Owners of round above-ground pools sweep and vacuum the floor by hand, usually weekly. They want a corded robotic pool cleaner: put it in, switch it on at the poolside, and later lift it out and empty it. It must travel over the floor by itself, loosen the film, and collect leaves and sand. Its power supply is part of the product.

It works in chlorinated water up to 2 m deep and dries in full sun at up to 40 °C. One adult carries it, still full of water, by hand or by its cable. Pool safety rules limit the voltage in the water.

The maker is an appliance firm with its own moulding, machining and assembly. It has suppliers for sheet metal, castings, extrusions, rubber, foam, springs, motors and circuit boards.

| Target | Limit |
|---|---|
| Yearly volume | 15,000 |
| Size ready to run, without cable | 550 × 470 × 300 mm |
| Mass, dry, without cable | cleaner 7 kg, supply 1.5 kg |
| Mains and supply output | 115 V AC, 150 W |
| Voltage in the water | 30 V DC at most |
| Sealing | live parts under water IP68, supply IP54 |
| Filtered flow, clean filter | at least 250 L/min |
| Debris | 1 kg wet, emptied from above without tools |
| Lifting pull, hand or cable | 150 N |
| Reach | whole floor of a 6 m pool, supply 3 m from the water |
| Floor cleaned | within 3 hours |
| Finger safety | a 12 mm probe can't touch a pump blade |
| Cost ex works | about $110 |

# The design

**Sharing out 150 W**

1. *One motor does everything.* At 30 V and 4.6 A the motor takes 138 W of the 150 W. It gives 0.35 N·m at 3,000 rpm, or 110 W. Separate wheel motors would each need a sealed can, shaft seals and cable cores, which would all weigh on the $110 aim. So one motor pumps, propels and scrubs, and the wheels run free.

2. *The jet is the drive.* I plan for 300 L/min through a 60 mm bore: 0.005 m³/s ÷ 0.00283 m² = 1.8 m/s, and 5 kg/s × 1.8 m/s = 9 N. Aimed 41° upward, the jet gives about 6.7 N of travel and 5.8 N of downforce. A level jet would give no downforce.

3. *The bore is set by the filter.* Of an estimated 9.5 kPa, the intakes take 5.2, grille and duct 0.9 and the jet 1.8. That leaves 1.6 kPa for the filter. A 45 mm bore would raise thrust to 16 N, but its jet would need 1.8 × (60 ÷ 45)⁴ = 5.7 kPa, so nothing would remain for the filter.

**Going back without a valve motor**

4. *Two propellers, one shaft.* Each end of the shaft carries a five-bladed propeller on a one-way clutch. Reversing the polarity changes which one blows. One outlet turned by an actuator would need a second motor and another seal. An EPDM flap shuts the idle outlet, drawn in by suction. Six vanes behind each mouth bear the flap and keep fingers out.

**Not retracing the same arc**

5. *The front axle changes its angle at each reversal.* A fixed skewed axle would send the cleaner back along its own track. Here the axle pivots 40 mm off centre and a 20 N wave spring drags the near wheel. The drag is about 43 N·mm. At the tyre that is 43 ÷ 75 = 0.57 N, and on its 217 mm arm it swings the axle with 124 N·mm, against an estimated 40 N·mm of resistance. The axle runs straight one way and askew the other.

6. *The owner sets the curve.* A sliding tab stops the axle at 0, 5 or 10°. With a 288 mm wheelbase, the radii are about 3.3 m at 5° and 1.6 m at 10°; trials must show whether they suit a 6 m pool.

7. *Axles are 8 mm bar in 316.* With the full cleaner's 150 N centred between the pods, 150 × 133 ÷ 288, or about 70 N, bears on the middle of the front axle: 70 × 354 ÷ 4 ÷ 50.3 = 123 MPa at most, since the slots in the walls take a share once the bar sags. Annealed 316 yields at about 205 MPa. A 6 mm bar would sag (8 ÷ 6)⁴ = 3.2 times as far and rub in those slots sooner.

**Scrubbing from a fast shaft**

8. *Worm, then belt.* A 20:1 worm drive turns 3,000 rpm into 150 rpm. A T5 belt takes this one to one to the tail brush. The brush needs 0.6 N·m. At about 49% worm efficiency that is 0.6 ÷ 20 ÷ 0.49 = 0.06 N·m at the motor. With the pump's estimated 0.27 N·m this makes 0.33 of the rated 0.35 N·m. Only 0.02 N·m is left for seals, bearings and belt; whether that is enough is to be tested.

9. *A jam must not stall the pump.* An acetal hub in the brush's end ratchets at 1 N·m. The motor then needs 1 ÷ 20 ÷ 0.49 + 0.27 = 0.37 N·m, above its rating even before seals, bearings and belt. Its 0.5 peak is only for short loads, so how long it bears a jam has to be worked out, and the controller must stop it by then. The wheel's teeth see 1,000 ÷ 12.5 = 80 N.

**A dry motor in a flooded body**

10. *Only the motor is sealed.* A watertight hull would need a large lid seal and would trap the motor's heat. Instead water fills the body and cools a 75 mm stainless can. PPS-GF40 caps close it on O-rings of 2.5 mm section in a 2 mm gap, which is 20% squeeze. Twin-lip seals close the shaft.

**Catching debris and lifting the load**

11. *Two bins flank the motor.* Each stands over an intake whose throat is 32 × 28 mm, so water enters at about 2.8 m/s. Fourteen mesh windows of 37 × 78 mm give about 400 cm². Both bins lift out together by two grips over the motor. Silicone flaps keep debris in.

12. *Lifting loads go into the hood.* Four screws hold the handle. Its grip is 78 mm from the foot's front edge and the screws only 8 and 19 mm, so at 150 N each rear screw takes 150 × 78 × 19 ÷ (2 × (8² + 19²)) = 260 N. Webs under the roof carry the pull to the body screws and the tail. The cable's ferrule bears in an anchor with a 33.6 mm flange, under a 30 mm hole. Drain flaps let the water out as the cleaner hangs nose down.

**Mains beside a pool**

13. *The converter stays ashore.* It is isolated and gives 30 V. Its loss of about 9 W goes into a finned sink of roughly 0.046 m²: 9 ÷ (8 × 0.046) = 24 K over the air. In sun at 40 °C I expect about 80 °C, against the converter's 90 °C limit. A white guard covers the fins; its 5 mm slots are too narrow for a child's finger and stand 2 to 3 mm off the metal. It slows the air. At 80 °C the fins stand 40 K over the air, 24 K from the converter and 16 K from the sun, and both shares grow as the cooling falls. With 10 K in hand the fins may lose 20% of it: 40 ÷ 0.8 = 50 K. A cover walls the mains terminals off from the 30 V wiring.

**Making it at 15,000 a year**

- Outer shells: injection-moulded ASA, for sun. Walls are mostly 2.5 mm with draft, and screw bosses stand along the draw where they can.
- Inner structure: PP-GF30 for cradle and clamps, ABS for ducts and deck, PP for basket and wheels. Whether the volume pays for the tools is still to be costed.
- Sliding parts: moulded acetal, which runs wet without grease. The worm wheel's teeth are hobbed and run in silicone grease.
- Motor caps: moulded, then turned at the bearing and O-ring seats, where fits matter.
- Tyres and flaps: compression-moulded EPDM or silicone.
- Axles: sawn bright bar, chamfered and grooved by grinding. Motor shaft and worm: turned 316.
- Heat sink: sawn 6063 extrusion. Filter mesh: die-cut and welded to the basket.
- Supply housing: PC-ABS V0, because mains is inside. The fin guard is moulded in it too.

**Bought parts and cables**

- Brushed motor kit, 608 bearings, seals, clutches, belt, converter, connectors and fasteners, which are A4 stainless in the cleaner.
- About 14 m of cable, most of it floating and 10 mm thick. A loop of slack under the hood lets it lift 120 mm with the motor plug still in.
- A freely turning grip on the cable, so that twist can run out in the owner's hand.

**Assembly**

1. Fit intakes, drain flaps, steering tab, carrier, front axle and nose deck to the base.
2. Fit brush, belt slipper and belt; screw in the cradle.
3. Lay in spindle and finished motor; clamp them.
4. Push in the rear axle, tension the belt, add guard, ducts and grilles.
5. Fit cowls, flaps, handle, cable anchor, side panels and upper trims to the hood. Plug in the cable; close the hood with seven screws from below.
6. Add lower trims, skids, wheels, basket and lid.
7. Build the supply separately. Its fin guard goes on last, because it bars the way to two case screws.

For service, the basket needs no tools. With the rear wheels off, two clips on each side free the brush's stubs. The seven body screws open the rest.

**Check against the brief**

| Target | Verdict |
|---|---|
| Volume | not shown: the processes suit it, but machine and assembly hours have to be set against the maker's capacity |
| Size | met: about 495 × 425 × 269 mm at full skew, against 550 × 470 × 300 |
| Mass | to be tested; estimates are 6 kg and 1.2 kg |
| Mains, output | met: 115 V, 150 W |
| Voltage in water | not shown: 30 V is the converter's nominal output, so it must be set lower by its tolerance and ripple |
| IP68, IP54 | to be tested |
| Chlorine, sun at 40 °C | not shown: chlorine attacks acetal, so its grade must be proven in pool water; outer plastics other than ASA, such as the lid's PC, the handle's and wheels' PP and the supply's PC-ABS, need UV-stable grades |
| Flow | to be tested; estimate 300 L/min with 30 V at the motor, from which the converter's lower setting and the cable's voltage drop are still to be taken off |
| Debris | 1 kg to be tested; tool-free emptying met |
| 150 N lift | to be tested |
| Reach | length of cable met: it floats, so at 2 m of water ground, wall, surface and drop need 3 + 2 + 6 + 2 = 13 m, and it has about 14 m. With 11 m it would be 2 m short, and a short one tempts the owner to stand the supply nearer the water than 3 m. The extra 3 m add a little to the cost and to the voltage lost on the way. Whether the cleaner gets to the whole floor is to be tested, once it has its timing program |
| 3 hours | missed so far: the timing program is still to be written. How long each run lasts before the motor reverses, at each setting of the tab, has to be worked out by trials in a 6 m pool |
| Finger safety | met: gaps at vanes and grilles are under 9 mm, against the 12 mm probe |
| Cost | not costed: parts, tools and labour must be priced before release; one motor, free wheels and no sensors in the cleaner serve it |

Weak points, of which the first three stay open:

- Motor torque has little margin. If seals, bearings and belt take more than 0.02 N·m, it needs a stronger motor or a lighter brush load.
- A clogging filter soon uses up its 1.6 kPa; how much debris that allows has to be measured.
- Steering depends on friction, which wear and grit will change; the drag spring's force has to be settled by runs with worn, gritty parts.
- The bushes' 0.09 mm press lies within moulding scatter, so clips back them up.

The heat sink can get hot enough in the sun to burn a child, and that I don't accept: a vented plastic guard on the supply's back keeps fingers off the fins. It slows the air, so before release the converter must be tested under it against its 90 °C limit.

design.py (build123d, millimetres) builds the pieces and their assembly, and ends with product, the parts list, where each made piece names the folder of its shop programs. Its other words: bodies: what moves as one, the first standing still; joins: how the copies of a body hold; joints: a tree, each at 0 in the pose drawn; stops: copies that meet at the end of a range; couples: gears, screws, belts and cables; rolls: how it runs on the floor; springs: their two ends; cables: drawn only; order: each copy with the way it comes from, and how far; show: about six seconds of the product at work; along: threaded on before the wire is fixed; beside: lies by the product; limbs: a latch, tab or flap that bends as part of its piece; yearly: how many are made in a year; spec: the ratings, loads, sizes and flows of such a product; drives: what moves each axis; tools: tool points with their payload. Part 1 of 4:

FILE: design.py
"""MRT1000 robotic pool cleaner: a jet-driven floor cleaner with its cable and its power supply."""

from functools import cache
from math import atan, copysign, cos, degrees, hypot, pi, radians, sin, sqrt, tan

from build123d import *


# ---- Body: x from nose to brush, y across, z up
WALL = 2.5
FLOOR, SEAM = 22, 82
SIDE, POD, HOOD_Y = 143, 167, 146
NOSE, ARCH_Z, CROWN, EAVE, EAVE_Y, FULLNESS = 205, 70, 197, 164, 145, 2.25
TUB = [(-204.5, SEAM), (-203, FLOOR, 56), (203, FLOOR, 18), (204.5, SEAM)]
ARCH_R = 82
SHOULDER_R, SHOULDER_AXIS, SHOULDER_Y, SHOULDER_Z, POD_TOP = 26, -387, 141.3, 137.5, 141.2
TRIM_TOP, TRIM_BOTTOM, TRIM_Y = 41, 20, 135
SKID_Y, SKID_SEAT = 155, 25
POST_TOP, EAR, POST_X, POST_Y = 120.5, 3, 122, 42.5
DUCT_POSTS = [(x, y) for x in (-POST_X, POST_X) for y in (-POST_Y, POST_Y)]
POST_PILOT, KEEL_X, KEEL_Z = (6.6, 1.1), 157, 89.5  # they centre and bear each duct
GIRDER_TOP, TIE_TOP = 69, 32.5  # ribs that tie the motor's feet to the ducts' posts
CORNER_POSTS = [(-111, -129), (-111, 129), (111, 129)]  # the belt runs at the fourth corner
TRIM_SCREW, PANEL_SCREW = (35, 148), (170, 110)  # x, z
PANEL_BOSS = 131.5
HOOD_RIBS = [(132, 137.3, 13), (134, 132.6, 7), (130, 76.6, 9), (130.5, 71, 6.5)]  # x, y, length
HOOD_BRACES, BRACE_Z = [(70, 53.5, 185), (106, 66, 175), (166, 40, 149)], 152  # where the webs from a rear duct's boss run out in the roof, and their foot on the boss
TONGUE_PITS, TRIM_BEAD, VENT_SLANT = (37.5, 10), 1.8, 20
FLOAT_PEG = (25, 112)
INTAKE_AT, INTAKE_TOP, COLLAR_TOP = (63, 96), 40, 31
DRAIN_X, DRAIN_Y, DRAIN_PEG_X, DRAIN_PEGS = 127, 85, 117, 20
DRAIN_SLOT, BULKHEAD_DRAIN_Z, DECK_DRAIN, NOOK_SILL = (8, 52), 33, (-177, 100), 46  # carried by its handle, it hangs nose down and empties through the nose
STEM_D = 3  # the barbed stems of the soft flaps

# ---- Lid, latch, handle
LID = [(-113, -138, 4), (113, -138, 4), (111, -69, 8), (81, -64, 20), (50, -38, 60), (25, 0, 28), (50, 38, 60), (81, 64, 20), (111, 69, 8), (113, 138, 4), (-113, 138, 4), (-110, 74, 40), (-85, 0, 90), (-110, -74, 40)]
LID_GAP, LEDGE = 0.5, 5.2
HINGE_Y, HINGE_Z, HINGE_X = 138, 167.2, 36
RECESS, RECESS_FLOOR = (-37.5, 37.5, -130, -45.5), 160
LATCH_Y, LATCH_PIVOT, LATCH_LIFT = (-94, -48.5), (-51.5, 182), 12
KEEPER_Z, SPRING_Y, SPRING_Z = 144, (-66, -51), 163.2
SPRING_RIB = (9, 3.3)  # the latch's rib that shuts the spring in: its reach from the hook, and its height over the spring's axis
HOOK_Y, BARB_Y, BARB_PLAY = -48.8, -45, 0.8  # the hook's inner face, its barb's tip, and its play under the keeper
HANDLE_Y, HANDLE_FOOT, HANDLE_SCREWS = (49.5, 63), 187, (92, 103)
RELIEF_X, RELIEF_SEAT, RELIEF_TOP = 70, 198, 269

# ---- Outlets
PUMP_Z, BEND_X, JET_ANGLE, JET_LENGTH, BORE = 122, 130, 41, 58, 60
INLET_X, PROPELLER_X, DUCT_LUGS = 104, 106, [(113, 156.6), (168, 109.4)]
COWL_ROWS = [((200, 96), (82, 180), 69), ((199.3, 116), (103, 189.5), 63), ((198.3, 127), (128, 190), 52)]  # low end, high end, half width
COWL_WALL, COWL_RIM, COWL_CHIN = 2.2, 35, 112
COWL_SCREW, COWL_SEAT = (140, 47), 158
FLAP_SCREW, FLAP_SEAT, FLAP_ROOT, FLAP_DROOP, FLAP_REACH = (143.5, 11), 188, 152.5, 25, 68.5
VANES, VANE_PITCH = 6, 8.9  # they keep fingers out, and bear the shut flap
GRILLE_T, GRILLE_BAR, GRILLE_TIES, BELL_R = 2.2, 1.4, (-16, 5, 19), BORE / 2 + 4.8
GRILLE_HOOKS, HOOK_W, NIB = [(-90, 4.2), (0, 0), (90, -4.2)], 6, 0.6  # each hook's angle, and its shift along the bell's lip

# ---- Wheels and steering
WHEEL_R, TYRE_W, RIM_R, LUGS = 75, 36, 64, 5
REAR_X, FRONT_X, AXLE_Z, AXLE_D = 133, -155, 75, 8
REAR_Y, FRONT_Y = 151, 159  # the tyres' inner faces; the front ones stay clear of the body at the most skew
HUB, WEB = (-5.2, 28), (22, 24.5)
FLANGE_R, FLANGE_Z = 65, (2.5, 2.8)  # the rim's inner flange, in a rebate of the tyre, keeps it off the body
SLOT_R, SLOT = 43.5, (33, 7)
BUSH_D, BUSH_L, BUSH_FLANGE = 12, 8, 1.5
CLIP_T, GROOVE_D, GROOVE_W = 0.9, 7, 1.1  # DIN 6799 7
AXLE_END, WHEEL_CLIPS, DRAG_CLIPS = 37, (-7.8, 31.4), (-7.6, 34)  # from the tyre's inner face
SHIM_T, DRAG_FITTED = 1, 2.5  # the near front wheel's drag spring between its shims
PIVOT_Y, SKEW, MOST_SKEW, FINGER_ARM, FINGER_D = 40, 3, 10, 90, 4
CARRIER_Z, STRAP_Y, STRAP_X, ROLLER = 68.5, 16, 10.2, (12, 8)
DECK_Z, DECK_T, BULKHEAD_X, DECK_POSTS, DECK_LEGS = 83, WALL, -130.5, [(-192, -70), (-192, 70)], [(-136.5, -22), (-136.5, 22)]
TAB_Z, TAB_STEP, TAB_GUIDES = 57, 12, (-176.5, 24)
NOOK_X, NOOK_Y, NOOK_Z = -190, 30, (66, 98)

# ---- Motor, reducer and brush
CAN_X, CAN_D, CAN_WALL = (-58, 42), 75, 1.5
CAP_L, SPIGOT, BEARING_AT, PORT_AT, PORT_R = 24, 8.4, 8, 14, 35
STATOR_X, STATOR_STOP, BEARING_SEAT = (-48, 32), 1, 22.01  # the seat is 22 H7: the outer rings slide
PILOT_D, RING_GROOVE, RING_FLOOR = 71.84, (-6.9, -3.6), 68
TIE_R, TIE_EAR, TIE_L, TIE_WASHER = 43, 4.5, 125, 0.8
SHAFT_END, SHAFT_FLAT, FLAT_L, TRACK_D, WORM_FLAT = 118, 2.5, 8, 7, 3
MODULE, WHEEL_TEETH, WORM_PITCH_R, WORM_X, WORM_L, WORM_HUB = 1.25, 20, 7.5, 72, 18, 7
SPINDLE_X, SPINDLE_Z, SPINDLE_FLAT = 82, PUMP_Z - WORM_PITCH_R - MODULE * WHEEL_TEETH / 2, 3
GEAR_HUB, GEAR_W, PILLOWS, COVER_SCREW = 8, 8, (-9.7, -117.6), 11.5
LEAD_ANGLE, BACKLASH = degrees(atan(MODULE / (2 * WORM_PITCH_R))), 0.15
PULLEY_Y, PULLEY_HUB, PULLEY_TEETH, PULLEY_R = (-133.2, -121.2), (-1, 13.6), 16, 12.3  # T5; the flanges of the spindle's and of the brush's pulley
BELT_BACK, BELT_BOW, SLIPPER_R, SLIPPER_SCREW, SLIPPER_SLIDE = 1.2, 6.4, 15, (104, -135.3), 9  # the bow, in degrees, takes up a belt of 315; a T5's back bends round no less than 30 across
PLUG_Z, PLUG_L = 18.5, 20
CRADLE_Z, CRADLE_SEAT = 76, 38
CRADLE_LEGS = [(-42, -30), (-42, 30), (26, -30), (26, 30), (SPINDLE_X, -92)]
STRUT_Y, STRUT_TOP = -105, 95  # the cradle's strut from the outer pillow to the rear axle; the guard's foot passes outside it
GUARD_Z, GUARD_SCREW = 33, (108, -113)
CLAMP_X, SADDLE_X, CLAMP_Y, SADDLE_GAP, PRELOAD = -14, 32, 44.5, 0.4, 0.6
BRUSH_X, BRUSH_Z, BRUSH_R = 182.3, 41.5, 42  # stretched on the core, its fins reach 1.3 into the floor and bend aside with 3 N in all
CORE_D, CORE_L, RING_L, RINGS, ROWS = 60, 226, 25.5, 9, 20
WELL_Y, WELL_TOP = 117, 86
STUB, STUB_CLIPS = (90.5, 148), (WELL_Y - 0.9, SIDE + BUSH_FLANGE + 0.1)  # both clips are reached from outside, to change the roller
NOTCHES, NOTCH_R, NOTCH_FLANK, SLIP_R, SLIP_T, SLIP_Z = 18, (24.6, 25.8), 30, 22.5, 1.7, (-6.3, 1.7)  # the slip clutch lets go at 1 N m

# ---- Basket
BIN = [(-68, 50, 14.5), (45, 50, 14), (97, 76, 14), (97, 126, 12), (-68, 126, 12)]
BIN_FLOOR, BIN_STEP, BIN_RIM, BIN_TOP, BIN_TAPER = 24.5, 35, 131, 135, 0.06
MESH, MESH_Z, MESH_LAP = (45, 86), 44.5, 4
BRIDGES, BRIDGE_Z, BRIDGE_TOP, BRIDGE_W, BRIDGE_FLANGE = (-45.5, 16.5), 182.5, 190, 15, 2
GUSSETS, GUSSET_Z = [(0, -1, 1), (0, 1, -1), (1, -1, -1)], 76  # the flanges that run on down a post between windows: which grip, its front or rear flange, and the bin's side

# ---- Supply: u across, v up, w toward its face
ARCH_TOP = 116
FRAME = [(-111, 0, 3), (-83, 0, 3), (-80, 10, 10), (-36, 55, 78), (36, 55, 78), (80, 10, 10), (83, 0, 3), (111, 0, 3), (111, 18, 10), (122, 47, 42), (105, 82, 48), (52, ARCH_TOP, 140), (-52, ARCH_TOP, 140), (-105, 82, 48), (-122, 47, 42), (-111, 18, 10)]
CASE = [(0, 23, 500), (110.6, 25, 8), (119.1, 47.1, 39), (102.9, 80.2, 45), (51.2, 113.3, 137), (-51.2, 113.3, 137), (-102.9, 80.2, 45), (-119.1, 47.1, 39), (-110.6, 25, 8)]
PANEL_W, CASE_W, DEPTH = -6, (-8.5, -95.5), 104
KEYS, LAMPS = [(0, 89), (-42, 72)], [(-67, 84), (-66, 59), (-91, 37)]
KEY_WELL = 22  # room for the film to give
FUSE_AT, BOARD_W, CONVERTER_V, CONVERTER = (0, 37), -20.6, 63, (101.6, 50.8, 3)
BEZEL_SCREWS, CASE_SCREWS = [(-95, 68), (95, 68), (58, 91)], [(-104, 48), (104, 48), (-40, 100.2), (40, 100.2)]
BOARD_SCREWS, CONVERTER_SCREWS = [(-80, 40), (-54, 85), (22, 96), (36, 59), (-21, 40)], [(u, CONVERTER_V + v) for u in (-47.6, 47.6) for v in (-22.2, 22.2)]
SOCKET_AT, CORD_AT, HEADERS = (82, 66), (-78, 72), [(12, 76), (-34, 48)]
FINS, FIN_PITCH, FIN_H, SINK_T, SINK_L = 13, 10.6, 22, 4, 66  # the converter's heat sink, behind the case
SINK_SCREWS = [(u, CONVERTER_V + v) for u in (-5.5 * FIN_PITCH, 5.5 * FIN_PITCH) for v in (-24, 24)]
EARTH_AT, LUG_ARM, LUG_L, LUG_T, STAR_T = (SINK_SCREWS[0][0], 68.5), 7.5, 11, 0.8, 0.5  # the heat sink's earth stud, its lug and its toothed washer
CORD_W, CORD_BITE, CLAMP_V = -80, 1.2, 52  # the mains cord's clamp
CORD_SCREWS = [(CORD_AT[0] + s * 7.5, CLAMP_V) for s in (-1, 1)]
FIN_GUARD, FIN_GUARD_W = (135.6, 73.6, 5), (-98.2, -107.5, -129)  # its outline; its rim, its ears' seat and its face
FIN_GUARD_SCREWS = [(u, CONVERTER_V + v) for u in (-74, 74) for v in (-25, 25)]

# ---- Detangler
GRIP_L, GRIP_R, SLEEVE_D, CABLE_D, LEAD_D = 112, 21, 16, 10, 6

# ---- Pilot holes of the thread-forming screws, by their size
PILOT = {2.9: 2.3, 3.5: 2.75, 3.9: 3.05}

ACROSS = Plane(origin=(0, 0, 0), x_dir=(-1, 0, 0), z_dir=(0, 1, 0))  # sketches in (-x, z), along y
JET = Plane(origin=(BEND_X, 0, PUMP_Z), x_dir=(0, 1, 0), z_dir=(cos(radians(JET_ANGLE)), 0, sin(radians(JET_ANGLE))))
PUMP = Plane(origin=(0, 0, PUMP_Z), x_dir=(0, 0, 1), z_dir=(1, 0, 0))
SUPPLY = Plane(origin=(-325, -196, 0), x_dir=(cos(radians(35)), sin(radians(35)), 0), z_dir=(sin(radians(35)), -cos(radians(35)), 0))
CUT, KEEP, SPARE = Mode.SUBTRACT, Mode.INTERSECT, Mode.PRIVATE


# ======================================================================== Sketches

def sketch(corners, at=Plane.XY, grow=0.0):
    """A face through corners (u, v) or (u, v, radius), grown outward by grow."""
    points = [Vector(c[0], c[1]) for c in corners]
    hand = copysign(1, sum(a.cross(b).Z for a, b in zip(points, points[1:] + points[:1])))
    stops = []
    for k, corner in enumerate(corners):
        into, out = (points[k] - points[k - 1]).normalized(), (points[(k + 1) % len(points)] - points[k]).normalized()
        turn, normal = into.cross(out).Z / (1 + into.dot(out)), Vector((into + out).Y, -(into + out).X) * hand
        tip = points[k] + normal * (grow / (1 + into.dot(out)))
        radius = corner[2] if len(corner) > 2 else 0
        if radius:
            radius = max(radius + grow * copysign(1, turn * hand), 0.3)
            stops.append((tip - into * (radius * abs(turn)), tip + (out - into).normalized() * (radius * (hypot(1, turn) - 1)), tip + out * (radius * abs(turn))))
        else:
            stops.append((tip,))
    edges = []
    for here, there in zip(stops, stops[1:] + stops[:1]):
        if len(here) == 3:
            edges.append(Edge.make_three_point_arc(*here))
        if (there[0] - here[-1]).length > 1e-6:
            edges.append(Edge.make_line(here[-1], there[0]))
    return Face(Wire(edges)).moved(at.location)


def rect(u0, u1, v0, v1, radius=0):
    return [(u0, v0, radius), (u1, v0, radius), (u1, v1, radius), (u0, v1, radius)]


def around(u, v, wide, high, radius=0):
    return rect(u - wide / 2, u + wide / 2, v - high / 2, v + high / 2, radius)


def flatted(d, flat, at=Plane.XY):
    """A round of d with one flat, that far from its axis toward +u."""
    half = sqrt(d * d / 4 - flat * flat)
    return Face(Wire([Edge.make_three_point_arc((flat, half), (-d / 2, 0), (flat, -half)), Edge.make_line((flat, -half), (flat, half))])).moved(at.location)


def section(profile, at=Plane.XY):
    """The half section (r, z) of a round feature about the normal of at, and that axis."""
    return sketch(profile, Plane(origin=at.origin, x_dir=at.x_dir, z_dir=-at.y_dir)), Axis(at.origin, at.z_dir)


def pad(corners, w0, w1, grow0=0.0, grow1=0.0, at=Plane.XY, mode=Mode.ADD):
    """Extrudes corners from w0 to w1; the two growths give it its draft."""
    if grow0 == grow1:
        return extrude(sketch(corners, at.offset(w0), grow0), w1 - w0, dir=at.z_dir, mode=mode)
    return loft([sketch(corners, at.offset(w0), grow0), sketch(corners, at.offset(w1), grow1)], ruled=True, mode=mode)


def boss(places, w0, w1, d0, d1=None, at=Plane.XY, mode=Mode.ADD):
    """A round boss or hole at each place, from d0 across at w0 to d1 at w1."""
    steps = [section([(0, w0), (d0 / 2, w0), ((d1 or d0) / 2, w1), (0, w1)], Plane(at.from_local_coords(place), at.x_dir, at.z_dir)) for place in places]
    return add([Solid.revolve(face, 360, axis) for face, axis in steps], mode=mode)


def pilots(places, mouth, floor, size, at=Plane.XY):
    """Cored holes for thread-forming screws; they narrow from mouth to floor."""
    taper = abs(floor - mouth) / 100
    return boss(places, mouth, floor, PILOT[size] + taper, PILOT[size] - taper, at, CUT)


def both(u, v):
    return [(-u, v), (u, v)]


def opposite(u, v):
    return [(u, v), (-u, -v)]


def twice(shape):
    """A feature and its twin, half a turn round the body's upright axis."""
    return [shape, shape.rotate(Axis.Z, 180)]


def four(u, v):
    return [(s * u, t * v) for s in (-1, 1) for t in (-1, 1)]


# ======================================================================== Outer forms

@cache
def roof(inset=0.0, reach=176):
    """All that lies under the arched top, or under a skin that far inside it."""
    arches = []
    for y in (-reach, -reach / 2, 0, reach / 2, reach):
        fall = (CROWN - EAVE) * (y / EAVE_Y) ** 2
        rise = CROWN - ARCH_Z - fall - inset * hypot(1, 2 * (CROWN - EAVE) * y / EAVE_Y ** 2)
        turns = [pi * k / 24 for k in range(25)]
        radii = [(abs(cos(t)) ** FULLNESS + abs(sin(t)) ** FULLNESS) ** (-1 / FULLNESS) for t in turns]
        points = [Vector((NOSE - inset) * r * cos(t), y, ARCH_Z + rise * r * sin(t)) for r, t in zip(radii, turns)]
        arches.append(Wire([Edge.make_spline(points, parameters=turns), Edge.make_line(points[-1], points[0])]))
    return Solid.make_loft(arches)


def on_roof(x, y):
    """The plane that touches the roof over a place."""
    at = lambda u, v: Vector(u, v, ARCH_Z + (CROWN - ARCH_Z - (CROWN - EAVE) * (v / EAVE_Y) ** 2) * (1 - abs(u / NOSE) ** FULLNESS) ** (1 / FULLNESS))
    along, across = at(x + 1, y) - at(x - 1, y), at(x, y + 1) - at(x, y - 1)
    return Plane(at(x, y), along, along.cross(across))


def wheel_arches(inset=0.0, mode=CUT):
    return boss(both(REAR_X, AXLE_Z), 130, 180, 2 * (ARCH_R + inset) - 2, 2 * (ARCH_R + inset) + 0.5, ACROSS, mode)


def pod_top(inset=0.0, mode=KEEP):
    return boss([(0, SHOULDER_AXIS)], 130, 180, 2 * (POD_TOP - SHOULDER_AXIS - inset) + 1.4, 2 * (POD_TOP - SHOULDER_AXIS - inset) - 0.5, ACROSS, mode)


@cache
def upper_pod(inset, y0, z0):
    with BuildPart() as pod:
        pad(rect(-110, 110, z0, 150), y0, POD - inset, at=ACROSS)
        pod_top(inset)
        wheel_arches(inset)
    return pod.part


@cache
def shoulder(inset, y0):
    """The rounded shoulder over a pod, which the upper trim clothes."""
    with BuildPart() as form:
        ring = Face(Wire.make_circle(SHOULDER_R - inset, Plane(origin=(0, SHOULDER_Y, SHOULDER_Z), z_dir=(1, 0, 0), x_dir=(0, -1, 0))))
        axis = Axis((0, 0, SHOULDER_AXIS), (0, 1, 0))
        revolve(ring.rotate(axis, -13), axis, 26)
        pad(rect(-130, 130, 100, 180), y0, 180, at=ACROSS, mode=KEEP)
        wheel_arches(max(inset, 0))
    return form.part


@cache
def cowl_form(inset=0.0):
    rings = []
    for (x0, z0), (x1, z1), half in COWL_ROWS:
        low, high = Vector(x0, 0, z0), Vector(x1, 0, z1)
        rings.append((Plane(origin=(low + high) / 2, x_dir=(0, 1, 0), z_dir=Vector(0, 1, 0).cross(high - low)), half, (high - low).length / 2))
    rings.append((JET.offset(JET_LENGTH), COWL_RIM, COWL_RIM))
    turns = [2 * pi * k / 16 for k in range(16)]
    sunk = [(plane.offset(-inset * share), wide - inset * (1.2 - share / 2), high - inset * (1.2 - share / 2)) for (plane, wide, high), share in zip(rings, (0.4, 0.6, 0.8, 1))]
    return Solid.make_loft([Wire([Edge.make_spline([plane.from_local_coords((wide * sin(t), -high * cos(t))) for t in turns], periodic=True, parameters=[*turns, 2 * pi])]) for plane, wide, high in sunk])


def lid_outline(grow, mode=Mode.ADD):
    return pad(LID, 140, 205, grow - 0.35, grow + 0.55, mode=mode)


# ======================================================================== Base

@cache
def tub_room():
    with BuildPart() as room:
        pad([(TUB[0][0], 100), *TUB[1:3], (TUB[3][0], 100)], -SIDE, SIDE, -WALL, -WALL, Plane.XZ)
        pad(rect(-230, 230, -SIDE + WALL, SIDE - WALL), 0, SEAM + 5, -0.8, 0.05, mode=KEEP)
        fillet([e for e in room.edges() if abs(e.center().Y) > 130 and e.center().Z < SEAM], 4.5)
    return room.part


@cache
def brush_well(wall=0.0):
    with BuildPart() as well:
        pad([(135, 0), (136, WELL_TOP, 44), (260, WELL_TOP), (260, 0)], -130, 130, wall, wall, Plane.XZ)
        pad(rect(100, 280, -WELL_Y - wall, WELL_Y + wall), -5, 95, 0.8, -0.1, mode=KEEP)
    return well.part


@cache
def pod_room():
    """The hollow of the far pod, open below."""
    with BuildPart() as room:
        pad([(SIDE - 0.7, 10), (175, 10), (175, TRIM_TOP), (POD - 2.3, TRIM_TOP), (POD - 2.7, 72), (SIDE, 72)], -100, 100, at=Plane.YZ)
        boss(both(REAR_X, AXLE_Z), 130, 180, 2 * (ARCH_R + WALL) - 1, at=ACROSS, mode=CUT)
    return room.part


@cache
def post_bores():
    with BuildPart() as bores:
        boss(DUCT_POSTS + CORNER_POSTS, 10, POST_TOP - WALL, 10.2, 8.2)
    return bores.part


def axle_slot(side, radius=4):
    """The front axle's slot in one side wall; its ends stop the swing."""
    swung = FRONT_X + (side * SIDE - PIVOT_Y) * tan(radians(MOST_SKEW))
    return rect(min(swung, FRONT_X) - 4.4, max(swung, FRONT_X) + 4.4, AXLE_Z - 4.3, AXLE_Z + 4.7, radius)


@cache
def side_holes(side, out=SIDE + 2):
    """What the axles and the brush's stubs pass through on one side."""
    wall = Plane.XZ
    with BuildPart() as holes:
        pad(axle_slot(side), -side * (SIDE - 5), -side * out, at=wall)
        boss([(REAR_X, AXLE_Z)], -side * (SIDE - 5), -side * out, AXLE_D + 0.15, AXLE_D + 0.3, wall)
        boss([(BRUSH_X, BRUSH_Z)], -side * (SIDE - 5), -side * out, BUSH_D - 0.09, at=wall)
        boss([(BRUSH_X, BRUSH_Z)], -side * (WELL_Y - 1), -side * (SIDE - 5), AXLE_D + 1, at=wall)
    return holes.part


def bulkhead_half(z):
    """Half the thickness of the nose deck's bulkhead at height z."""
    return 1.05 + (z - FLOOR) / 100


def nook_mouth(mode=CUT):
    return pad(rect(-225, NOOK_X - 3, -NOOK_Y, NOOK_Y), NOOK_Z[0], 105, -0.3, 0.2, mode=mode)


@cache
def make_base():
    with BuildPart() as outside:
        pad(TUB, -SIDE, SIDE, at=Plane.XZ)
        fillet([e for e in outside.edges() if abs(e.center().Y) > 130 and e.center().Z < SEAM - 1], 7)
    with BuildPart() as pod:
        pad([(SIDE - 8, FLOOR + 0.1), (POD - 2.1, FLOOR + 0.1, 12.9), (POD - 2.1, TRIM_TOP), (POD, TRIM_TOP), (POD, SEAM), (SIDE - 8, SEAM)], -100, 100, at=Plane.YZ)
        wheel_arches()
    with BuildPart() as fittings:  # all that stands on the floor inside
        boss(DUCT_POSTS + CORNER_POSTS, FLOOR - 1, POST_TOP, 14, 12.2)
        boss(CRADLE_LEGS + DECK_LEGS, FLOOR, CRADLE_SEAT, 7.8, 7.4)
        boss([(FRONT_X, PIVOT_Y)], FLOOR, CARRIER_Z - 0.1, 13.2, 12.3)
        boss(DUCT_POSTS, POST_TOP, POST_TOP + POST_PILOT[1], POST_PILOT[0])
        for y in (-POST_Y, POST_Y):
            pad(rect(-POST_X, 134, y - 0.65, y + 0.65), FLOOR + 1, GIRDER_TOP, 0.42, 0)
        for x, y0, y1 in [*[(x, -POST_Y, POST_Y) for x, _ in CRADLE_LEGS[:4:2]], (SPINDLE_X, 1 - SIDE, -POST_Y)]:
            pad(rect(x - 0.8, x + 0.8, y0, y1), FLOOR + 1, TIE_TOP, 0.1, 0)
        seat = pad([(BULKHEAD_X + bulkhead_half(FLOOR), FLOOR), (BULKHEAD_X + 3.3, FLOOR), (BULKHEAD_X + 2.7, SEAM), (BULKHEAD_X + bulkhead_half(SEAM), SEAM)], -SIDE, SIDE, at=Plane.XZ, mode=SPARE)
        add(seat - pad([(-137.5, 90), (-136.8, FLOOR + 5.5, 3), (136.8, FLOOR + 5.5, 3), (137.5, 90)], -140, -120, at=Plane.YZ, mode=SPARE))  # suction draws the bulkhead onto it
        pad(around(KEEL_X, 0, 1.6, 10), 78, KEEL_Z, 0.1, 0)
        pad(rect(SLIPPER_SCREW[0] - 4, SLIPPER_SCREW[0] + 34, -127.8, -126.2), FLOOR + 1, GUARD_Z, 0.1, 0)  # the belt slipper's rail
        boss([GUARD_SCREW, SLIPPER_SCREW], FLOOR, GUARD_Z, 7.7, 7.4)
        boss(DECK_POSTS, 40, DECK_Z, 7.7, 6.9)
        boss([(TAB_GUIDES[0], s * TAB_GUIDES[1]) for s in (-1, 1)], FLOOR, TAB_Z, 10.4, 9.8)
        boss([(TAB_GUIDES[0], s * TAB_GUIDES[1]) for s in (-1, 1)], TAB_Z, TAB_Z + 4.4, 7.7)
        for x, y in opposite(*INTAKE_AT):
            pad(around(x, y, 45, 45, 5), FLOOR, COLLAR_TOP, 0.1, 0)
        for x in (-95, -75, 75, 150):  # ribs that locate the side panels
            for y in (-SIDE + WALL + 1.6, SIDE - WALL - 1.6):
                if (x, y) != (75, -SIDE + WALL + 1.6):
                    pad(around(x, y, 1.4, 2), FLOOR, SEAM + 6, 1, 0.4)
        nook = pad(rect(-215, NOOK_X + WALL, -NOOK_Y - WALL, NOOK_Y + WALL), FLOOR, NOOK_Z[1], 0.3, -0.4, mode=SPARE)
        add(nook - pad(rect(-220, NOOK_X, -NOOK_Y, NOOK_Y), FLOOR - 1, 100, -0.6, 0.2, mode=SPARE))
        add(brush_well(WALL))
        low = pad([(TUB[0][0], SEAM + 1), *TUB[1:3], (TUB[3][0], SEAM + 1)], -SIDE + 1, SIDE - 1, -1, -1, Plane.XZ, SPARE)
        high = pad(rect(-199, 200.6, -SIDE, SIDE), SEAM - 1, 130, 0, -0.5, mode=SPARE)
        add(low + high, mode=KEEP)
    with BuildPart() as base:
        add([outside.part, *twice(pod.part)])
        add([tub_room(), *twice(pod_room())], mode=CUT)
        add(fittings.part)
        add([brush_well(), post_bores()], mode=CUT)
        for s in (-1, 1):  # each pod is dished on top, and carries the lower trim's screw
            pad(around(0, s * (SIDE + POD - WALL) / 2, 96, POD - WALL - SIDE - 0.4), 72 + WALL, SEAM + 1, -0.2, 0, mode=CUT)
            pad(axle_slot(s, 0), -s * (SIDE - 1), -s * (SIDE + 0.8), 2.2, 2.2, Plane.XZ)  # a wearing rim
            add(side_holes(s), mode=CUT)
        boss(opposite(0, SKID_Y), SKID_SEAT + 2, 73, 7.8, 8.8)
        boss(opposite(0, SKID_Y), 42, SEAM, 3.8, 4.6, mode=CUT)
        pilots(opposite(0, SKID_Y), FLOOR, 42, 3.9)
        boss(DUCT_POSTS + CORNER_POSTS, POST_TOP - WALL, POST_TOP + 2, 4.3, mode=CUT)
        pilots(CRADLE_LEGS + DECK_LEGS, CRADLE_SEAT, FLOOR + WALL, 3.5)
        pilots(DECK_POSTS, DECK_Z, 50.5, 3.5)
        pilots([GUARD_SCREW, SLIPPER_SCREW], GUARD_Z, FLOOR + WALL, 3.5)
        boss([(FRONT_X, PIVOT_Y)], FLOOR + 3.2, CARRIER_Z, 7.4, 8.2, mode=CUT)
        pilots([(TAB_GUIDES[0], s * TAB_GUIDES[1]) for s in (-1, 1)], TAB_Z + 4.4, 33.5, 3.9)
        nook_mouth()
        pad(rect(NOOK_X - 2, NOOK_X + 4, -TAB_STEP - 5.5, TAB_STEP + 5.5), NOOK_SILL, 100, -0.2, 0.3, mode=CUT)
        for x, y in opposite(*INTAKE_AT):  # intakes, each at the end of a shallow suction channel
            pad(around(x, y, 41, 41, 3), FLOOR - 1, COLLAR_TOP + 1, 0, 0.12, mode=CUT)
            pad(around(x, y / 3, 62, 78, 6), FLOOR - 1, FLOOR + 0.7, 0.8, 0, mode=CUT)
        for y in (-DRAIN_Y, DRAIN_Y):
            pad(around(DRAIN_X, y, *DRAIN_SLOT, 3), FLOOR - 1, FLOOR + WALL + 1, mode=CUT)
        boss([(DRAIN_PEG_X, s * DRAIN_Y + t * DRAIN_PEGS) for s in (-1, 1) for t in (-1, 1)], FLOOR - 1, FLOOR + WALL + 1, STEM_D, mode=CUT)
        boss([(0, 0)], FLOOR - 1.7, FLOOR + 1, 5.6, 6)  # the sprue's stub
    return base.part


# ======================================================================== Hood and what it carries

@cache
def duct_ways():
    with BuildPart() as way:
        pad([(134, -35, 8), (193.4, -35, 22), (193.4, 35, 22), (134, 35, 8)], 108, 200, 0, 1.2)
    return twice(way.part)


@cache
def hood_openings():
    """The lid's rebate and hatch, the ducts' ways, and the sunk seats of the cowls."""
    with BuildPart() as hatch:
        lid_outline(-3.2)
        pad(rect(-104, 104, -133.5, 133.5, 8), 139, 206, -0.3, 0.6, mode=KEEP)
    with BuildPart() as rebate:
        lid_outline(LID_GAP)
        add(roof(WALL + 0.05), mode=CUT)
    with BuildPart() as swing:  # the lid's hinged edge dips as it opens
        pad(rect(-113.1, 113.1, 127.5, HINGE_Y + 0.1, 3.5), 140, 175, 0, 0.4)
        add(roof(WALL + 1.4), mode=CUT)
    with BuildPart() as cuts:
        add([hatch.part, rebate.part, swing.part])
        add(duct_ways())
        boss(four(*COWL_SCREW), COWL_SEAT, 200, 8, 9)
        boss(DUCT_POSTS, 141, 200, 3.8, 4.9)
    return cuts.part


@cache
def hood_plinths(wall=0.0):
    """Raised seats for the handle and the strain relief, or the room under them."""
    with BuildPart() as plinths:
        for s in (-1, 1):
            pad(around(97, s * sum(HANDLE_Y) / 2, 26, HANDLE_Y[1] - HANDLE_Y[0], 4), 160, HANDLE_FOOT - wall, 0.5 - wall, -wall)
        boss([(RELIEF_X, 0)], 175, RELIEF_SEAT - wall, 41.5 - 2 * wall, 39.5 - 2 * wall)
    return plinths.part


def hinge_lugs(grow=0.0, mode=Mode.ADD):
    """The hood's two lugs of the lid's hinge, or the lid's notches for them."""
    lug = [(HINGE_Y - 3.6, 160), (HINGE_Y + 2.2, 160), (HINGE_Y + 2.3, 163.4), (HINGE_Y + 3.6, 163.4), (HINGE_Y + 3.5, HINGE_Z + 3.5, 3.4), (HINGE_Y - 3.5, HINGE_Z + 3.5, 3.4)]
    return add([pad(lug, s * (HINGE_X + 0.3 - grow / 4), s * (HINGE_X + 6.3 + grow / 4), grow, grow, Plane.YZ, SPARE) for s in (-1, 1)], mode=mode)


def hinge_pin_way(side, d=2.91, start=HINGE_X):
    with BuildPart() as way:
        boss([(HINGE_Y, HINGE_Z)], side * start, side * 91, d, at=Plane.YZ)
    return way.part


@cache
def make_hood():
    with BuildPart() as room:
        add(roof(WALL))
        add(lid_outline(2.3, SPARE) - roof(LEDGE), mode=CUT)
    with BuildPart() as fittings:
        boss(DUCT_POSTS, POST_TOP + EAR, 200, 7.8, 9.2)
        boss(CORNER_POSTS, POST_TOP, 200, 7.8, 9.2)
        boss(four(*COWL_SCREW), COWL_SEAT - WALL, 200, 12, 13)
        for (x, z), y in ((TRIM_SCREW, SIDE - WALL), (PANEL_SCREW, PANEL_BOSS)):  # forks for the side panels' screws
            for s in (-1, 1):
                for t in (-1, 1):
                    fork = pad(around(s * x, t * (y - 1.41), 14, 1.9), z - 5, z + 35, 0.1, 0.46, mode=SPARE)
                    add(fork - pad([(s * x - 2.1, z - 6), (s * x + 2.1, z - 6), (s * x + 1.95, z + 1.95, 1.9), (s * x - 1.95, z + 1.95, 1.9)], -150, 150, at=Plane.XZ, mode=SPARE))
        for x, y, z in HOOD_BRACES:  # they carry the pull of handle and cable from the tongue into the bosses and the tail
            for s in (-1, 1):
                run = Vector(x - POST_X, s * (y - POST_Y))
                plan = Plane((POST_X, s * POST_Y, 0), run, (0, 0, 1))
                web = pad(rect(0, run.length, -0.6, 0.6), 135, 190, -0.05, 0.45, plan, SPARE)
                add(web & pad([(0, BRACE_Z), (7, BRACE_Z), (run.length, z), (run.length, 190), (0, 190)], -2, 2, at=Plane(plan.origin, run, -plan.y_dir), mode=SPARE))
        add(roof(1.2), mode=KEEP)
    with BuildPart() as hood:
        add([roof(), hood_plinths()])
        add([room.part, hood_plinths(WALL)], mode=CUT)
        pad(rect(-220, 220, -HOOD_Y, HOOD_Y), SEAM, 210, mode=KEEP)
        ribs = [extrude(sketch(around(0, 0, length, 1.8), on_roof(u, v).offset(-0.8)), 1.5, dir=(0, 0, 1), mode=SPARE) for x, y, length in HOOD_RIBS for u, v in four(x, y)]
        add([fittings.part, *ribs])
        add(hood_openings(), mode=CUT)
        boss([(TONGUE_PITS[0], s * TONGUE_PITS[1]) for s in (-1, 1)], CROWN - 2.4, CROWN, 3, mode=CUT)
        with BuildPart(mode=SPARE) as lugs:
            hinge_lugs()
            add(roof(LEDGE - 1), mode=CUT)
        add(lugs.part)
        for s in (-1, 1):  # room for the lid's knuckles
            pad(rect(*sorted((s * (HINGE_X - 4.4), s * (HINGE_X + 0.3))), HINGE_Y - 4, HINGE_Y + 4), HINGE_Z - 3.9, 175, mode=CUT)
        add([hinge_pin_way(s) for s in (-1, 1)], mode=CUT)
        pilots(DUCT_POSTS, POST_TOP, 141, 3.9)
        pilots(CORNER_POSTS, POST_TOP, 151, 3.9)
        boss(four(*COWL_SCREW), COWL_SEAT - WALL, COWL_SEAT, 3.9, mode=CUT)
        boss([(x, s * sum(HANDLE_Y) / 2) for x in HANDLE_SCREWS for s in (-1, 1)], HANDLE_FOOT - WALL, HANDLE_FOOT, 4.3, mode=CUT)
        boss([(RELIEF_X, 0)], RELIEF_SEAT - WALL, RELIEF_SEAT, 30, mode=CUT)
        pad(rect(195, 215, -WELL_Y, WELL_Y), SEAM - 1, WELL_TOP, 0.1, 0, mode=CUT)
        pad(rect(-215, -195, -NOOK_Y, NOOK_Y), SEAM - 1, NOOK_Z[1], 0.3, 0, mode=CUT)
    return hood.part


@cache
def make_side_panel():
    with BuildPart() as panel:
        pad(rect(-220, 220, SEAM, 180), SIDE - WALL, SIDE, at=ACROSS)
        add(roof(WALL + 0.1), mode=KEEP)
        add(upper_pod(0, SIDE - 1, SEAM))
        add(upper_pod(WALL, SIDE - 5, SEAM - 5), mode=CUT)
        pad([(SIDE, SEAM - 1), (POD + 1, SEAM - 1), (POD + 1, SEAM + 0.3), (SIDE, SEAM)], -100, 100, at=Plane.YZ, mode=CUT)
        boss(both(*FLOAT_PEG), SIDE + 4, POD - 1, 3.8, 4.2, ACROSS)
        boss(both(*PANEL_SCREW), PANEL_BOSS, SIDE - 1, 7, 7.3, ACROSS)
        pilots(both(*PANEL_SCREW), PANEL_BOSS, SIDE - 1.8, 3.5, ACROSS)
        boss(both(*TRIM_SCREW), SIDE - WALL, SIDE, 3.9, at=ACROSS, mode=CUT)
        boss(both(62, 147), SIDE - WALL, SIDE, 2.5, at=ACROSS, mode=CUT)  # trapped air leaves for the trim's vents
    return panel.part


@cache
def make_float():
    with BuildPart() as block:
        add(upper_pod(WALL + 0.3, SIDE - 2, SEAM - 5))
        pad([(SIDE - 3, 70), (POD, 70), (POD, SEAM + 1.2), (SIDE - 3, SEAM + 0.4)], -100, 100, at=Plane.YZ, mode=CUT)
        boss(both(*FLOAT_PEG), SIDE - 3, POD, 3.5, 3.9, ACROSS, CUT)
    return block.part


def driver_way(mode=CUT):
    """Through the hood's float, to the side panel's screw."""
    return pad(around(PANEL_SCREW[0], 88, 10, 70), 105, PANEL_SCREW[1] + 5, 0.2, 0, mode=mode)


@cache
def make_hood_float():
    with BuildPart() as block:
        pad(rect(116, 188, 55.5, 120, 5), 106, 180, 0, -1.3)
        add(roof(WALL + 0.08), mode=KEEP)
        driver_way()
    return block.part


@cache
def trim_vents():
    with BuildPart() as vents:
        slot = pad(rect(-1.3, 1.3, 152, 160, 1.2), 147, 175, -0.1, 0.2, ACROSS, SPARE)
        add([slot.rotate(Axis((0, 0, 156), (0, 1, 0)), s * VENT_SLANT).rotate(Axis((0, 0, SHOULDER_AXIS), (0, 1, 0)), s * a) for s in (-1, 1) for a in (8, 8.55, 9.1)])
    return vents.part


@cache
def make_upper_trim():
    with BuildPart() as beads:  # one along each wheel arch
        add(shoulder(-0.4, HOOD_Y + 0.1))
        wheel_arches(TRIM_BEAD, KEEP)
    with BuildPart() as trim:
        add([shoulder(0, HOOD_Y + 0.1), beads.part])
        add(shoulder(2, SIDE), mode=CUT)
        with BuildPart(mode=SPARE) as bosses:
            boss(both(*TRIM_SCREW), SIDE, POD, 6.8, 7.4, ACROSS)
            add(shoulder(1, SIDE - 1), mode=KEEP)
        add(bosses.part)
        pod_top(-0.05, CUT)
        pilots(both(*TRIM_SCREW), SIDE, 160.5, 3.5, ACROSS)
        add(trim_vents(), mode=CUT)
    return trim.part


LOWER_TRIM = [(TRIM_Y, TRIM_BOTTOM), (POD - 0.1, TRIM_BOTTOM, 14.8), (POD + 0.1, TRIM_TOP), (TRIM_Y, TRIM_TOP)]
SKID = [(-16, 146, 2), (16, 146, 2), (16, 151.5, 2), (5.5, 151.5), (5.5, 161, 2), (-5.5, 161, 2), (-5.5, 151.5), (-16, 151.5, 2)]


def skid_pocket(mode=CUT):
    return pad(SKID, TRIM_BOTTOM - 2, SKID_SEAT, 0.4, 0.2, mode=mode)


@cache
def make_lower_trim():
    with BuildPart() as trim:
        pad(LOWER_TRIM, -100, 100, at=Plane.YZ)
        pad([(TRIM_Y - 1, FLOOR), (POD - 2, FLOOR, 12.8), (POD - 1.8, 50), (TRIM_Y - 1, 50)], -101, 101, at=Plane.YZ, mode=CUT)
        with BuildPart(mode=SPARE) as ribs:
            pad(SKID, TRIM_BOTTOM, SKID_SEAT + 2, 2.1, 1.9)
            for x in (-40, 40):  # they locate it in the pod
                pad(around(x, 153.8, 1.2, 20.8), TRIM_BOTTOM, TRIM_TOP + 5, 0.3, 0)
            pad([*LOWER_TRIM[:2], (POD, 60), (TRIM_Y, 60)], -100, 100, -1, -1, Plane.YZ, KEEP)
        add(ribs.part)
        wheel_arches()
        skid_pocket()
        boss([(0, SKID_Y)], SKID_SEAT, SKID_SEAT + 2, 4.3, mode=CUT)
        for x in (52, 57, 62):
            for s in (-1, 1):
                pad([(s * (x + 0.3), 148, 1), (s * (x + 2.7), 148, 1), (s * (x - 0.3), 157, 1), (s * (x - 2.7), 157, 1)], 15, 30, mode=CUT)
    return trim.part


@cache
def make_skid():
    with BuildPart() as skid:
        pad(SKID, SKID_SEAT - 3, SKID_SEAT)
        fin = pad([(-15.5, SKID_SEAT - 2), (0, 12, 22), (15.5, SKID_SEAT - 2)], -152, -145, at=Plane.XZ, mode=SPARE)
        add(fin & pad(rect(-17, 17, 146.6, 150.4), 10, SKID_SEAT, -0.3, 0, mode=SPARE))
        boss([(0, SKID_Y)], 20, SKID_SEAT, 4.3, mode=CUT)
    return skid.part


@cache
def lid_recess(wall=0.0):
    x0, x1, y0, y1 = RECESS
    with BuildPart() as recess:
        pad([(x0 + 3, y0, 9), (x1 - 3, y0, 9), (x1, LATCH_Y[0], 20), (x1, y1, 2), (x0, y1, 2), (x0, LATCH_Y[0], 20)], RECESS_FLOOR - wall, 205, wall - 0.2, wall + 0.6)
    return recess.part


def latch_pin_slots(mode=CUT):
    """Open below; with the saddles beside them they form the latch's bearings."""
    y, z = LATCH_PIVOT
    return add([pad([(y - 1.9, 155), (y + 1.9, 155), (y + 1.6, z + 1.6, 1.58), (y - 1.6, z + 1.6, 1.58)], s * (RECESS[1] - 0.5), s * 44, at=Plane.YZ, mode=SPARE) for s in (-1, 1)], mode=mode)


@cache
def make_lid():
    with BuildPart() as lid:
        lid_outline(0)
        add(roof(), mode=KEEP)
        add(roof(WALL), mode=CUT)
        add(lid_recess(WALL) & roof(1.2))
        add(lid_recess(), mode=CUT)
        for s in (-1, 1):
            pad(around(s * (RECESS[1] - 0.8), LATCH_PIVOT[0], 3, 7), RECESS_FLOOR - 1, LATCH_PIVOT[1], 0.25, 0)
        boss([LATCH_PIVOT], -RECESS[1], RECESS[1], 3.2, at=Plane.YZ, mode=CUT)
        latch_pin_slots()
        hinge_lugs(1.2, CUT)
        for s in (-1, 1):
            boss([(HINGE_Y, HINGE_Z)], s * (HINGE_X - 4), s * (HINGE_X - 0.05), 7, at=Plane.YZ)
        seat = pad(rect(-5.2, 5.2, SPRING_Y[0] - 2, SPRING_Y[0] + 4), RECESS_FLOOR - 1, 168, 0.1, 0, mode=SPARE)
        add(seat - pad(rect(-3.3, 3.3, SPRING_Y[0], SPRING_Y[0] + 6), RECESS_FLOOR - 2, 169, -0.05, 0.05, mode=SPARE))
        pad(rect(-6.5, 6.5, -58.9, HOOK_Y), RECESS_FLOOR - 3, RECESS_FLOOR + 1, mode=CUT)  # the hook's way, whose ends are its stops
        add([hinge_pin_way(s, 3.2, HINGE_X - 5.3) for s in (-1, 1)], mode=CUT)
    return lid.part


@cache
def make_latch():
    with BuildPart() as under:
        for x in (-33.4, 33.4):
            pad(rect(x - 1.5, x + 1.5, LATCH_PIVOT[0] - 5, LATCH_Y[1] - 0.2), LATCH_PIVOT[1] - 4, 200, 0, 0.2)
        pad(rect(-6, 6, SPRING_Y[1], HOOK_Y), KEEPER_Z - 6, 200, -0.2, 0.3)
        for x in (-4.6, 4.6):
            pad(around(x, SPRING_Y[1] - 0.5, 2, 4), KEEPER_Z + 2, 200, -0.2, 0.3)
        pad(rect(-0.6, 0.6, SPRING_Y[1] - SPRING_RIB[0], SPRING_Y[1] + 1), SPRING_Z + SPRING_RIB[1], 200, 0, 0.35)
        add(roof(0.5), mode=KEEP)
    with BuildPart() as latch:
        pad(rect(RECESS[0] + 0.3, RECESS[1] - 0.3, *LATCH_Y, 1.5), 170, 200)
        add(roof(-0.8), mode=KEEP)
        add(roof(1.8), mode=CUT)
        add(under.part)
        for s in (-1, 1):  # two steps in its hinged edge
            add(pad(rect(*sorted((s * 8, s * 32)), LATCH_Y[1] - 2, LATCH_Y[1] + 1), 185, 200, mode=SPARE) - roof(0.1), mode=CUT)
        pad([(-50, KEEPER_Z - 6), (HOOK_Y - 0.2, KEEPER_Z - 6), (BARB_Y, KEEPER_Z - BARB_PLAY - 0.7), (BARB_Y, KEEPER_Z - BARB_PLAY), (-50, KEEPER_Z - BARB_PLAY)], -5.5, 5.5, at=Plane.YZ)
        for s in (-1, 1):
            boss([LATCH_PIVOT], s * 30, s * 40, 2.92, at=Plane.YZ, mode=CUT)
    return latch.part


@cache
def make_latch_spring():
    with BuildPart() as spring:
        revolve(*section(rect(2.4, 3, 0, SPRING_Y[1] - SPRING_Y[0])))
    return spring.part

@cache
def make_cowl():
    with BuildPart() as bosses:
        boss([(FLAP_SCREW[0], s * FLAP_SCREW[1]) for s in (-1, 1)], FLAP_SEAT - 8, FLAP_SEAT, 5.8, 6.2)
        with BuildPart(mode=SPARE) as feet:
            boss([(COWL_SCREW[0], s * COWL_SCREW[1]) for s in (-1, 1)], COWL_SEAT, 200, 7, 7.8)
            add(cowl_form(1), mode=KEEP)
        add(feet.part)
    with BuildPart() as cowl:
        add(cowl_form())
        pad(rect(136, FLAP_ROOT - 0.5, -17.5, 17.5, 4), 170, FLAP_SEAT, 0.5, 0)
        pad(rect(135.5, 170, -18, 18, 4), FLAP_SEAT, 200, mode=CUT)
        add([cowl_form(COWL_WALL) - pad(rect(133, 170, -20, 20, 5), FLAP_SEAT - COWL_WALL, 200, mode=SPARE), roof()], mode=CUT)
        add(bosses.part)
        pad(rect(150, 220, -80, 80), 60, COWL_CHIN, mode=CUT)
        boss([(0, 0)], JET_LENGTH - 4, JET_LENGTH + 2, BORE + 1, at=JET, mode=CUT)
        pilots([(FLAP_SCREW[0], s * FLAP_SCREW[1]) for s in (-1, 1)], FLAP_SEAT - 9, FLAP_SEAT, 2.9)
        pilots([(COWL_SCREW[0], s * COWL_SCREW[1]) for s in (-1, 1)], COWL_SEAT, COWL_SEAT + 11.5, 3.5)
    return cowl.part


FLAP_FOLD = [(130, FLAP_SEAT), (FLAP_ROOT, FLAP_SEAT), (FLAP_ROOT + 80 * cos(radians(FLAP_DROOP)), FLAP_SEAT - 80 * sin(radians(FLAP_DROOP)))]


@cache
def make_outlet_flap():
    reach = FLAP_ROOT + FLAP_REACH * cos(radians(FLAP_DROOP))
    with BuildPart() as flap:
        pad([*FLAP_FOLD, *[(x, z + 2) for x, z in FLAP_FOLD[::-1]]], -40, 40, at=Plane.XZ)
        pad([(137, -17, 4), (FLAP_ROOT + 4, -17, 4), (166, -33.5, 20), (reach, -33.5, 29), (reach, 33.5, 29), (166, 33.5, 20), (FLAP_ROOT + 4, 17, 4), (137, 17, 4)], 140, 200, mode=KEEP)
        boss([(FLAP_SCREW[0], s * FLAP_SCREW[1]) for s in (-1, 1)], 180, 195, 3.1, mode=CUT)
    return flap.part


HANDLE = [(84, HANDLE_FOOT), (110, HANDLE_FOOT), (150, 204, 30), (174.5, 218, 11), (174, 245, 12), (86.5, 197, 8)]
HANDLE_PLAN = [(78, -HANDLE_Y[1]), (180, -HANDLE_Y[1]), (180, HANDLE_Y[1]), (78, HANDLE_Y[1]), (78, HANDLE_Y[0]), (149, HANDLE_Y[0], 6), (149, -HANDLE_Y[0], 6), (78, -HANDLE_Y[0])]


@cache
def handle_room(wall=WALL):
    with BuildPart() as room:
        pad([(83.5, 170), (175, 170), *HANDLE[4:]], -70, 70, -wall, -wall, Plane.XZ)
        pad(HANDLE_PLAN, 165, 250, 0.3 - wall, -0.7 - wall, mode=KEEP)
    return room.part


def handle_relief(mode=CUT):
    """The grip's underside is higher than the arms'."""
    return pad(rect(140, 190, -HANDLE_Y[0] + 0.5, HANDLE_Y[0] - 0.5), 190, 215, 0.3, 0, mode=mode)


@cache
def make_handle():
    with BuildPart() as handle:
        pad(HANDLE, -70, 70, at=Plane.XZ)
        pad(HANDLE_PLAN, 165, 250, 0.3, -0.7, mode=KEEP)
        fillet([e for e in handle.edges() if 100 < e.center().X < 160 and e.center().Z > 196 + (e.center().X - 86.5) * 0.54 and e.length > 20], 4)
        handle_relief()
        add(handle_room(), mode=CUT)
        with BuildPart(mode=SPARE) as inside:
            boss([(x, s * sum(HANDLE_Y) / 2) for x in HANDLE_SCREWS for s in (-1, 1)], HANDLE_FOOT, 215, 9, 9.6)
            for y in (-30, -10, 10, 30):
                pad(around(162, y, 22, 1.2), 218, 245, 0, 0.3)
            pad([(83.5, 170), (175, 170), *HANDLE[4:]], -70, 70, -1.8, -1.8, Plane.XZ, KEEP)
        add(inside.part)
        for x, top in zip(HANDLE_SCREWS, (198.1, 203.6)):
            pilots([(x, s * sum(HANDLE_Y) / 2) for s in (-1, 1)], HANDLE_FOOT, top, 3.9)
    return handle.part


FERRULE_D, FERRULE_Z, RELIEF_FOOT = 10, (190, 202), RELIEF_SEAT - 5.5  # crimped on the cable and its aramid yarn, which draw it onto its shoulder
RELIEF_BORE = [(0, RELIEF_FOOT), (12.6, RELIEF_FOOT), (12.3, 207, 8), (4.9, 220.5), (3.2, 226), (3, RELIEF_TOP), (0, RELIEF_TOP)]


@cache
def make_cable_anchor():
    """A pull on the cable goes through the ferrule into its top, and through its flange, which is wider than the hole, into the hood."""
    seat, r = FERRULE_Z[1], FERRULE_D / 2 - 0.03
    with BuildPart() as anchor:
        revolve(*section([
            (3.2, seat + 3), (11.8, seat + 3), (12.5, seat + 1.5), (12.7, RELIEF_FOOT), (16.8, RELIEF_FOOT), (16.8, RELIEF_FOOT - 3), (10, RELIEF_FOOT - 3), (9.8, seat),
            (7.2, seat), (7.1, seat - 6), (r, seat - 6), (r, seat), (3.2, seat)]))
        pad(rect(0, 20, -3.1, 3.1), RELIEF_FOOT - 3, seat + 3, 0, 0.15, mode=CUT)  # it goes over the cable from the side
    return anchor.part


@cache
def make_strain_relief():
    with BuildPart() as relief:
        groove = [(15.2, RELIEF_FOOT), (16.6, RELIEF_SEAT - 3.3), (16.6, RELIEF_SEAT - WALL), (15, RELIEF_SEAT - WALL), (15, RELIEF_SEAT)]
        revolve(*section([(0, RELIEF_FOOT), *groove, (19.5, RELIEF_SEAT), (19.5, RELIEF_SEAT + 2), (19, 209, 14), (10.8, 223, 12), (9.6, RELIEF_TOP, 1.5), (0, RELIEF_TOP)]))
        revolve(*section(RELIEF_BORE), mode=CUT)
        for k in range(6):
            revolve(*section([(5.5, 229 + 6 * k), (13, 228.7 + 6 * k), (13, 231.3 + 6 * k), (5.5, 231 + 6 * k)]), mode=CUT)
        boss(both(41.2, 227.4), -20, 20, 60, at=Plane.YZ, mode=CUT)  # a finger's hollow in each side of the bell
    return relief.part


# ======================================================================== Wheels and steering

@cache
def make_wheel():
    inner, outer = HUB
    with BuildPart() as wheel:
        revolve(*section([
            (BUSH_D / 2 - 0.045, inner), (8.2, inner), (8.6, WEB[0]), (60.1, WEB[0]), (60.5, 0.5), (FLANGE_R, 0.5), (FLANGE_R, FLANGE_Z[0]), (62.6, FLANGE_Z[1]),
            (63, TYRE_W), (RIM_R, TYRE_W), (RIM_R, 38.5, 0.8), (61.7, 38.5),
            (61.7, TYRE_W), (60.6, TYRE_W), (60.4, WEB[1]), (8.4, WEB[1]), (8.3, outer), (BUSH_D / 2 - 0.045, outer), (BUSH_D / 2 - 0.045, outer - BUSH_L), (5, outer - BUSH_L),
            (5.3, inner + BUSH_L), (BUSH_D / 2 - 0.045, inner + BUSH_L)]))
        rib = pad(rect(7.5, 61, -0.55, 0.55), 6, WEB[0] + 1, 0, 0.2, mode=SPARE)
        add([rib.rotate(Axis.Z, 22.5 + 45 * k) for k in range(8)])
        window = pad(rect(SLOT_R + 3.4, SLOT_R + 7, -6.5, 6.5), WEB[0] - 1, WEB[1] + 1, mode=SPARE)  # for the cover's hooks
        add([window.rotate(Axis.Z, 90 * k) for k in range(4)], mode=CUT)
    return wheel.part


@cache
def make_tyre():
    with BuildPart() as tyre:
        revolve(*section([(61.9, FLANGE_Z[1]), (FLANGE_R - 0.7, FLANGE_Z[1]), (FLANGE_R - 0.5, 0), (WHEEL_R, 0, 7), (WHEEL_R, 16), (WHEEL_R - 1.5, TYRE_W, 2), (62.3, TYRE_W)]))  # stretched 1% over the rim
        with BuildPart(mode=SPARE) as pocket:
            pad(rect(-11, 11, 12, 50, 7), 60, 80, at=Plane.YZ)
            boss([(0, 0)], 10, 50, 2 * WHEEL_R - 4, 2 * WHEEL_R - 10, mode=CUT)
        add([pocket.part.rotate(Axis.Z, 180 / LUGS * (k + 0.5)) for k in range(2 * LUGS)], mode=CUT)
        with BuildPart(mode=SPARE) as lug:
            revolve(*section([(65.5, TYRE_W - 3), (WHEEL_R - 1.5, TYRE_W - 3), (WHEEL_R - 2, TYRE_W + 7, 2.2), (67, TYRE_W + 7, 2.2)]))
            pad(rect(-11.2, 11.2, 20, TYRE_W + 7.5, 3), 50, 80, at=Plane.YZ, mode=KEEP)
        add([lug.part.rotate(Axis.Z, 360 / LUGS * k) for k in range(LUGS)])
    return tyre.part


@cache
def cover_slots():
    """The four slots; each dives to the barb of the hook that stands at its edge."""
    with BuildPart() as slot:
        pad(around(SLOT_R, 0, SLOT[1], SLOT[0], 3.4), 36.6, 41.6, 0, 7)
        pad(around(SLOT_R, 0, SLOT[1], SLOT[0], 3.4), 34.6, 36.6)
        pad([(SLOT_R + 1, WEB[0] - 0.1), (SLOT_R + 3.7, WEB[0] - 0.1), (SLOT_R + 3.85, 36.6), (SLOT_R + 1, 36.6)], -6.2, 6.2, at=Plane.XZ)
    return [slot.part.rotate(Axis.Z, 90 * k) for k in range(4)]


@cache
def make_wheel_cover():
    with BuildPart() as cover:
        revolve(*section([(0, 38.6), (20, 38.6, 200), (59.2, 37.2), (59.3, TYRE_W), (61.5, TYRE_W), (61.5, 39.1, 1.5), (20, 40.6, 200), (0, 40.6)]))
        with BuildPart(mode=SPARE) as hook:
            pad(around(SLOT_R, 0, SLOT[1], SLOT[0], 3.4), 34.6, 38.7, 1.2, 6.2)
            r = SLOT_R + 3.6
            pad([(r - 0.8, WEB[0] - 0.1), (r - 0.8, WEB[0] - 0.7), (r + 0.5, WEB[0] - 3), (r + 1.6, WEB[0] - 3), (r + 1.85, 36.4), (r, 36.4), (r, WEB[0] - 0.1)], -6, 6, at=Plane.XZ)
        add([hook.part.rotate(Axis.Z, 90 * k) for k in range(4)])
        add(cover_slots(), mode=CUT)
    return cover.part


@cache
def make_bush():
    with BuildPart() as bush:
        bore, r = AXLE_D / 2 + 0.12, BUSH_D / 2
        revolve(*section([(bore + 0.3, -BUSH_FLANGE), (8, -BUSH_FLANGE), (8, 0), (r, 0), (r, BUSH_L - 0.6), (r - 0.4, BUSH_L), (bore, BUSH_L), (bore, 0.3 - BUSH_FLANGE)]))
    return bush.part


def grooved(length, grooves):
    """Half section of a rod of 8 from z = 0, chamfered, with grooves for DIN 6799 7 that start at these heights."""
    r = AXLE_D / 2
    notches = [p for z in sorted(grooves) for p in ((r, z), (GROOVE_D / 2, z), (GROOVE_D / 2, z + GROOVE_W), (r, z + GROOVE_W))]
    return [(0, 0), (r - 0.5, 0), (r, 0.5), *notches, (r, length - 0.5), (r - 0.5, length), (0, length)]


def axle_sizes(tyre_y, near=WHEEL_CLIPS):
    """An axle's length, and where its grooves begin from its near end."""
    length, depths = 2 * (tyre_y + AXLE_END), lambda clips: [AXLE_END - z - CLIP_T - 0.1 for z in clips]
    return length, depths(near) + [length - z - GROOVE_W for z in depths(WHEEL_CLIPS)]


@cache
def make_rear_axle():
    with BuildPart() as axle:
        revolve(*section(grooved(*axle_sizes(REAR_Y))))
    return axle.part


@cache
def make_front_axle():
    with BuildPart() as axle:
        revolve(*section(grooved(*axle_sizes(FRONT_Y, DRAG_CLIPS))))
    return axle.part


@cache
def make_axle_carrier():
    with BuildPart() as carrier:  # about its pivot
        pad([(-7, -20, 2), (7, -20, 2), (7, STRAP_Y - 9), (14, STRAP_Y - 5, 3), (14, STRAP_Y + 5, 3), (-14, STRAP_Y + 5, 3), (-14, STRAP_Y - 5, 3), (-7, STRAP_Y - 9)], CARRIER_Z, AXLE_Z - 4)
        pad([(-1.85, -8), (-1.85, -20), (-1.05, -FINGER_ARM), (1.05, -FINGER_ARM), (1.85, -20), (1.85, -8)], TAB_Z + 3.6, CARRIER_Z, -0.08, 0.08)  # a leaf: knocked, it gives until the slots' ends take over
        for y, wide in ((-17, 13), (STRAP_Y, 2 * STRAP_X)):
            pad(around(0, y, wide, 2.6), CARRIER_Z + 1, AXLE_Z - 0.3, 0.06, 0)
        boss(both(STRAP_X, STRAP_Y), CARRIER_Z + 1, AXLE_Z - 0.3, 7.2, 7)
        boss(both(STRAP_X, STRAP_Y), CARRIER_Z - 4, CARRIER_Z, 6.9, 7)
        boss([(0, 0)], CARRIER_Z - 15, CARRIER_Z, 7.5, 7.8)
        boss([(0, -FINGER_ARM)], TAB_Z, CARRIER_Z, FINGER_D - 0.05, FINGER_D + 0.2)
        boss([(0, 0)], CARRIER_Z - 13, AXLE_Z, 3.4, 3.8, mode=CUT)
        boss(both(STRAP_X, STRAP_Y), CARRIER_Z - 4, AXLE_Z, PILOT[3.5], mode=CUT)
        boss([(0, AXLE_Z)], -80, 80, AXLE_D, at=Plane.XZ, mode=CUT)
    return carrier.part
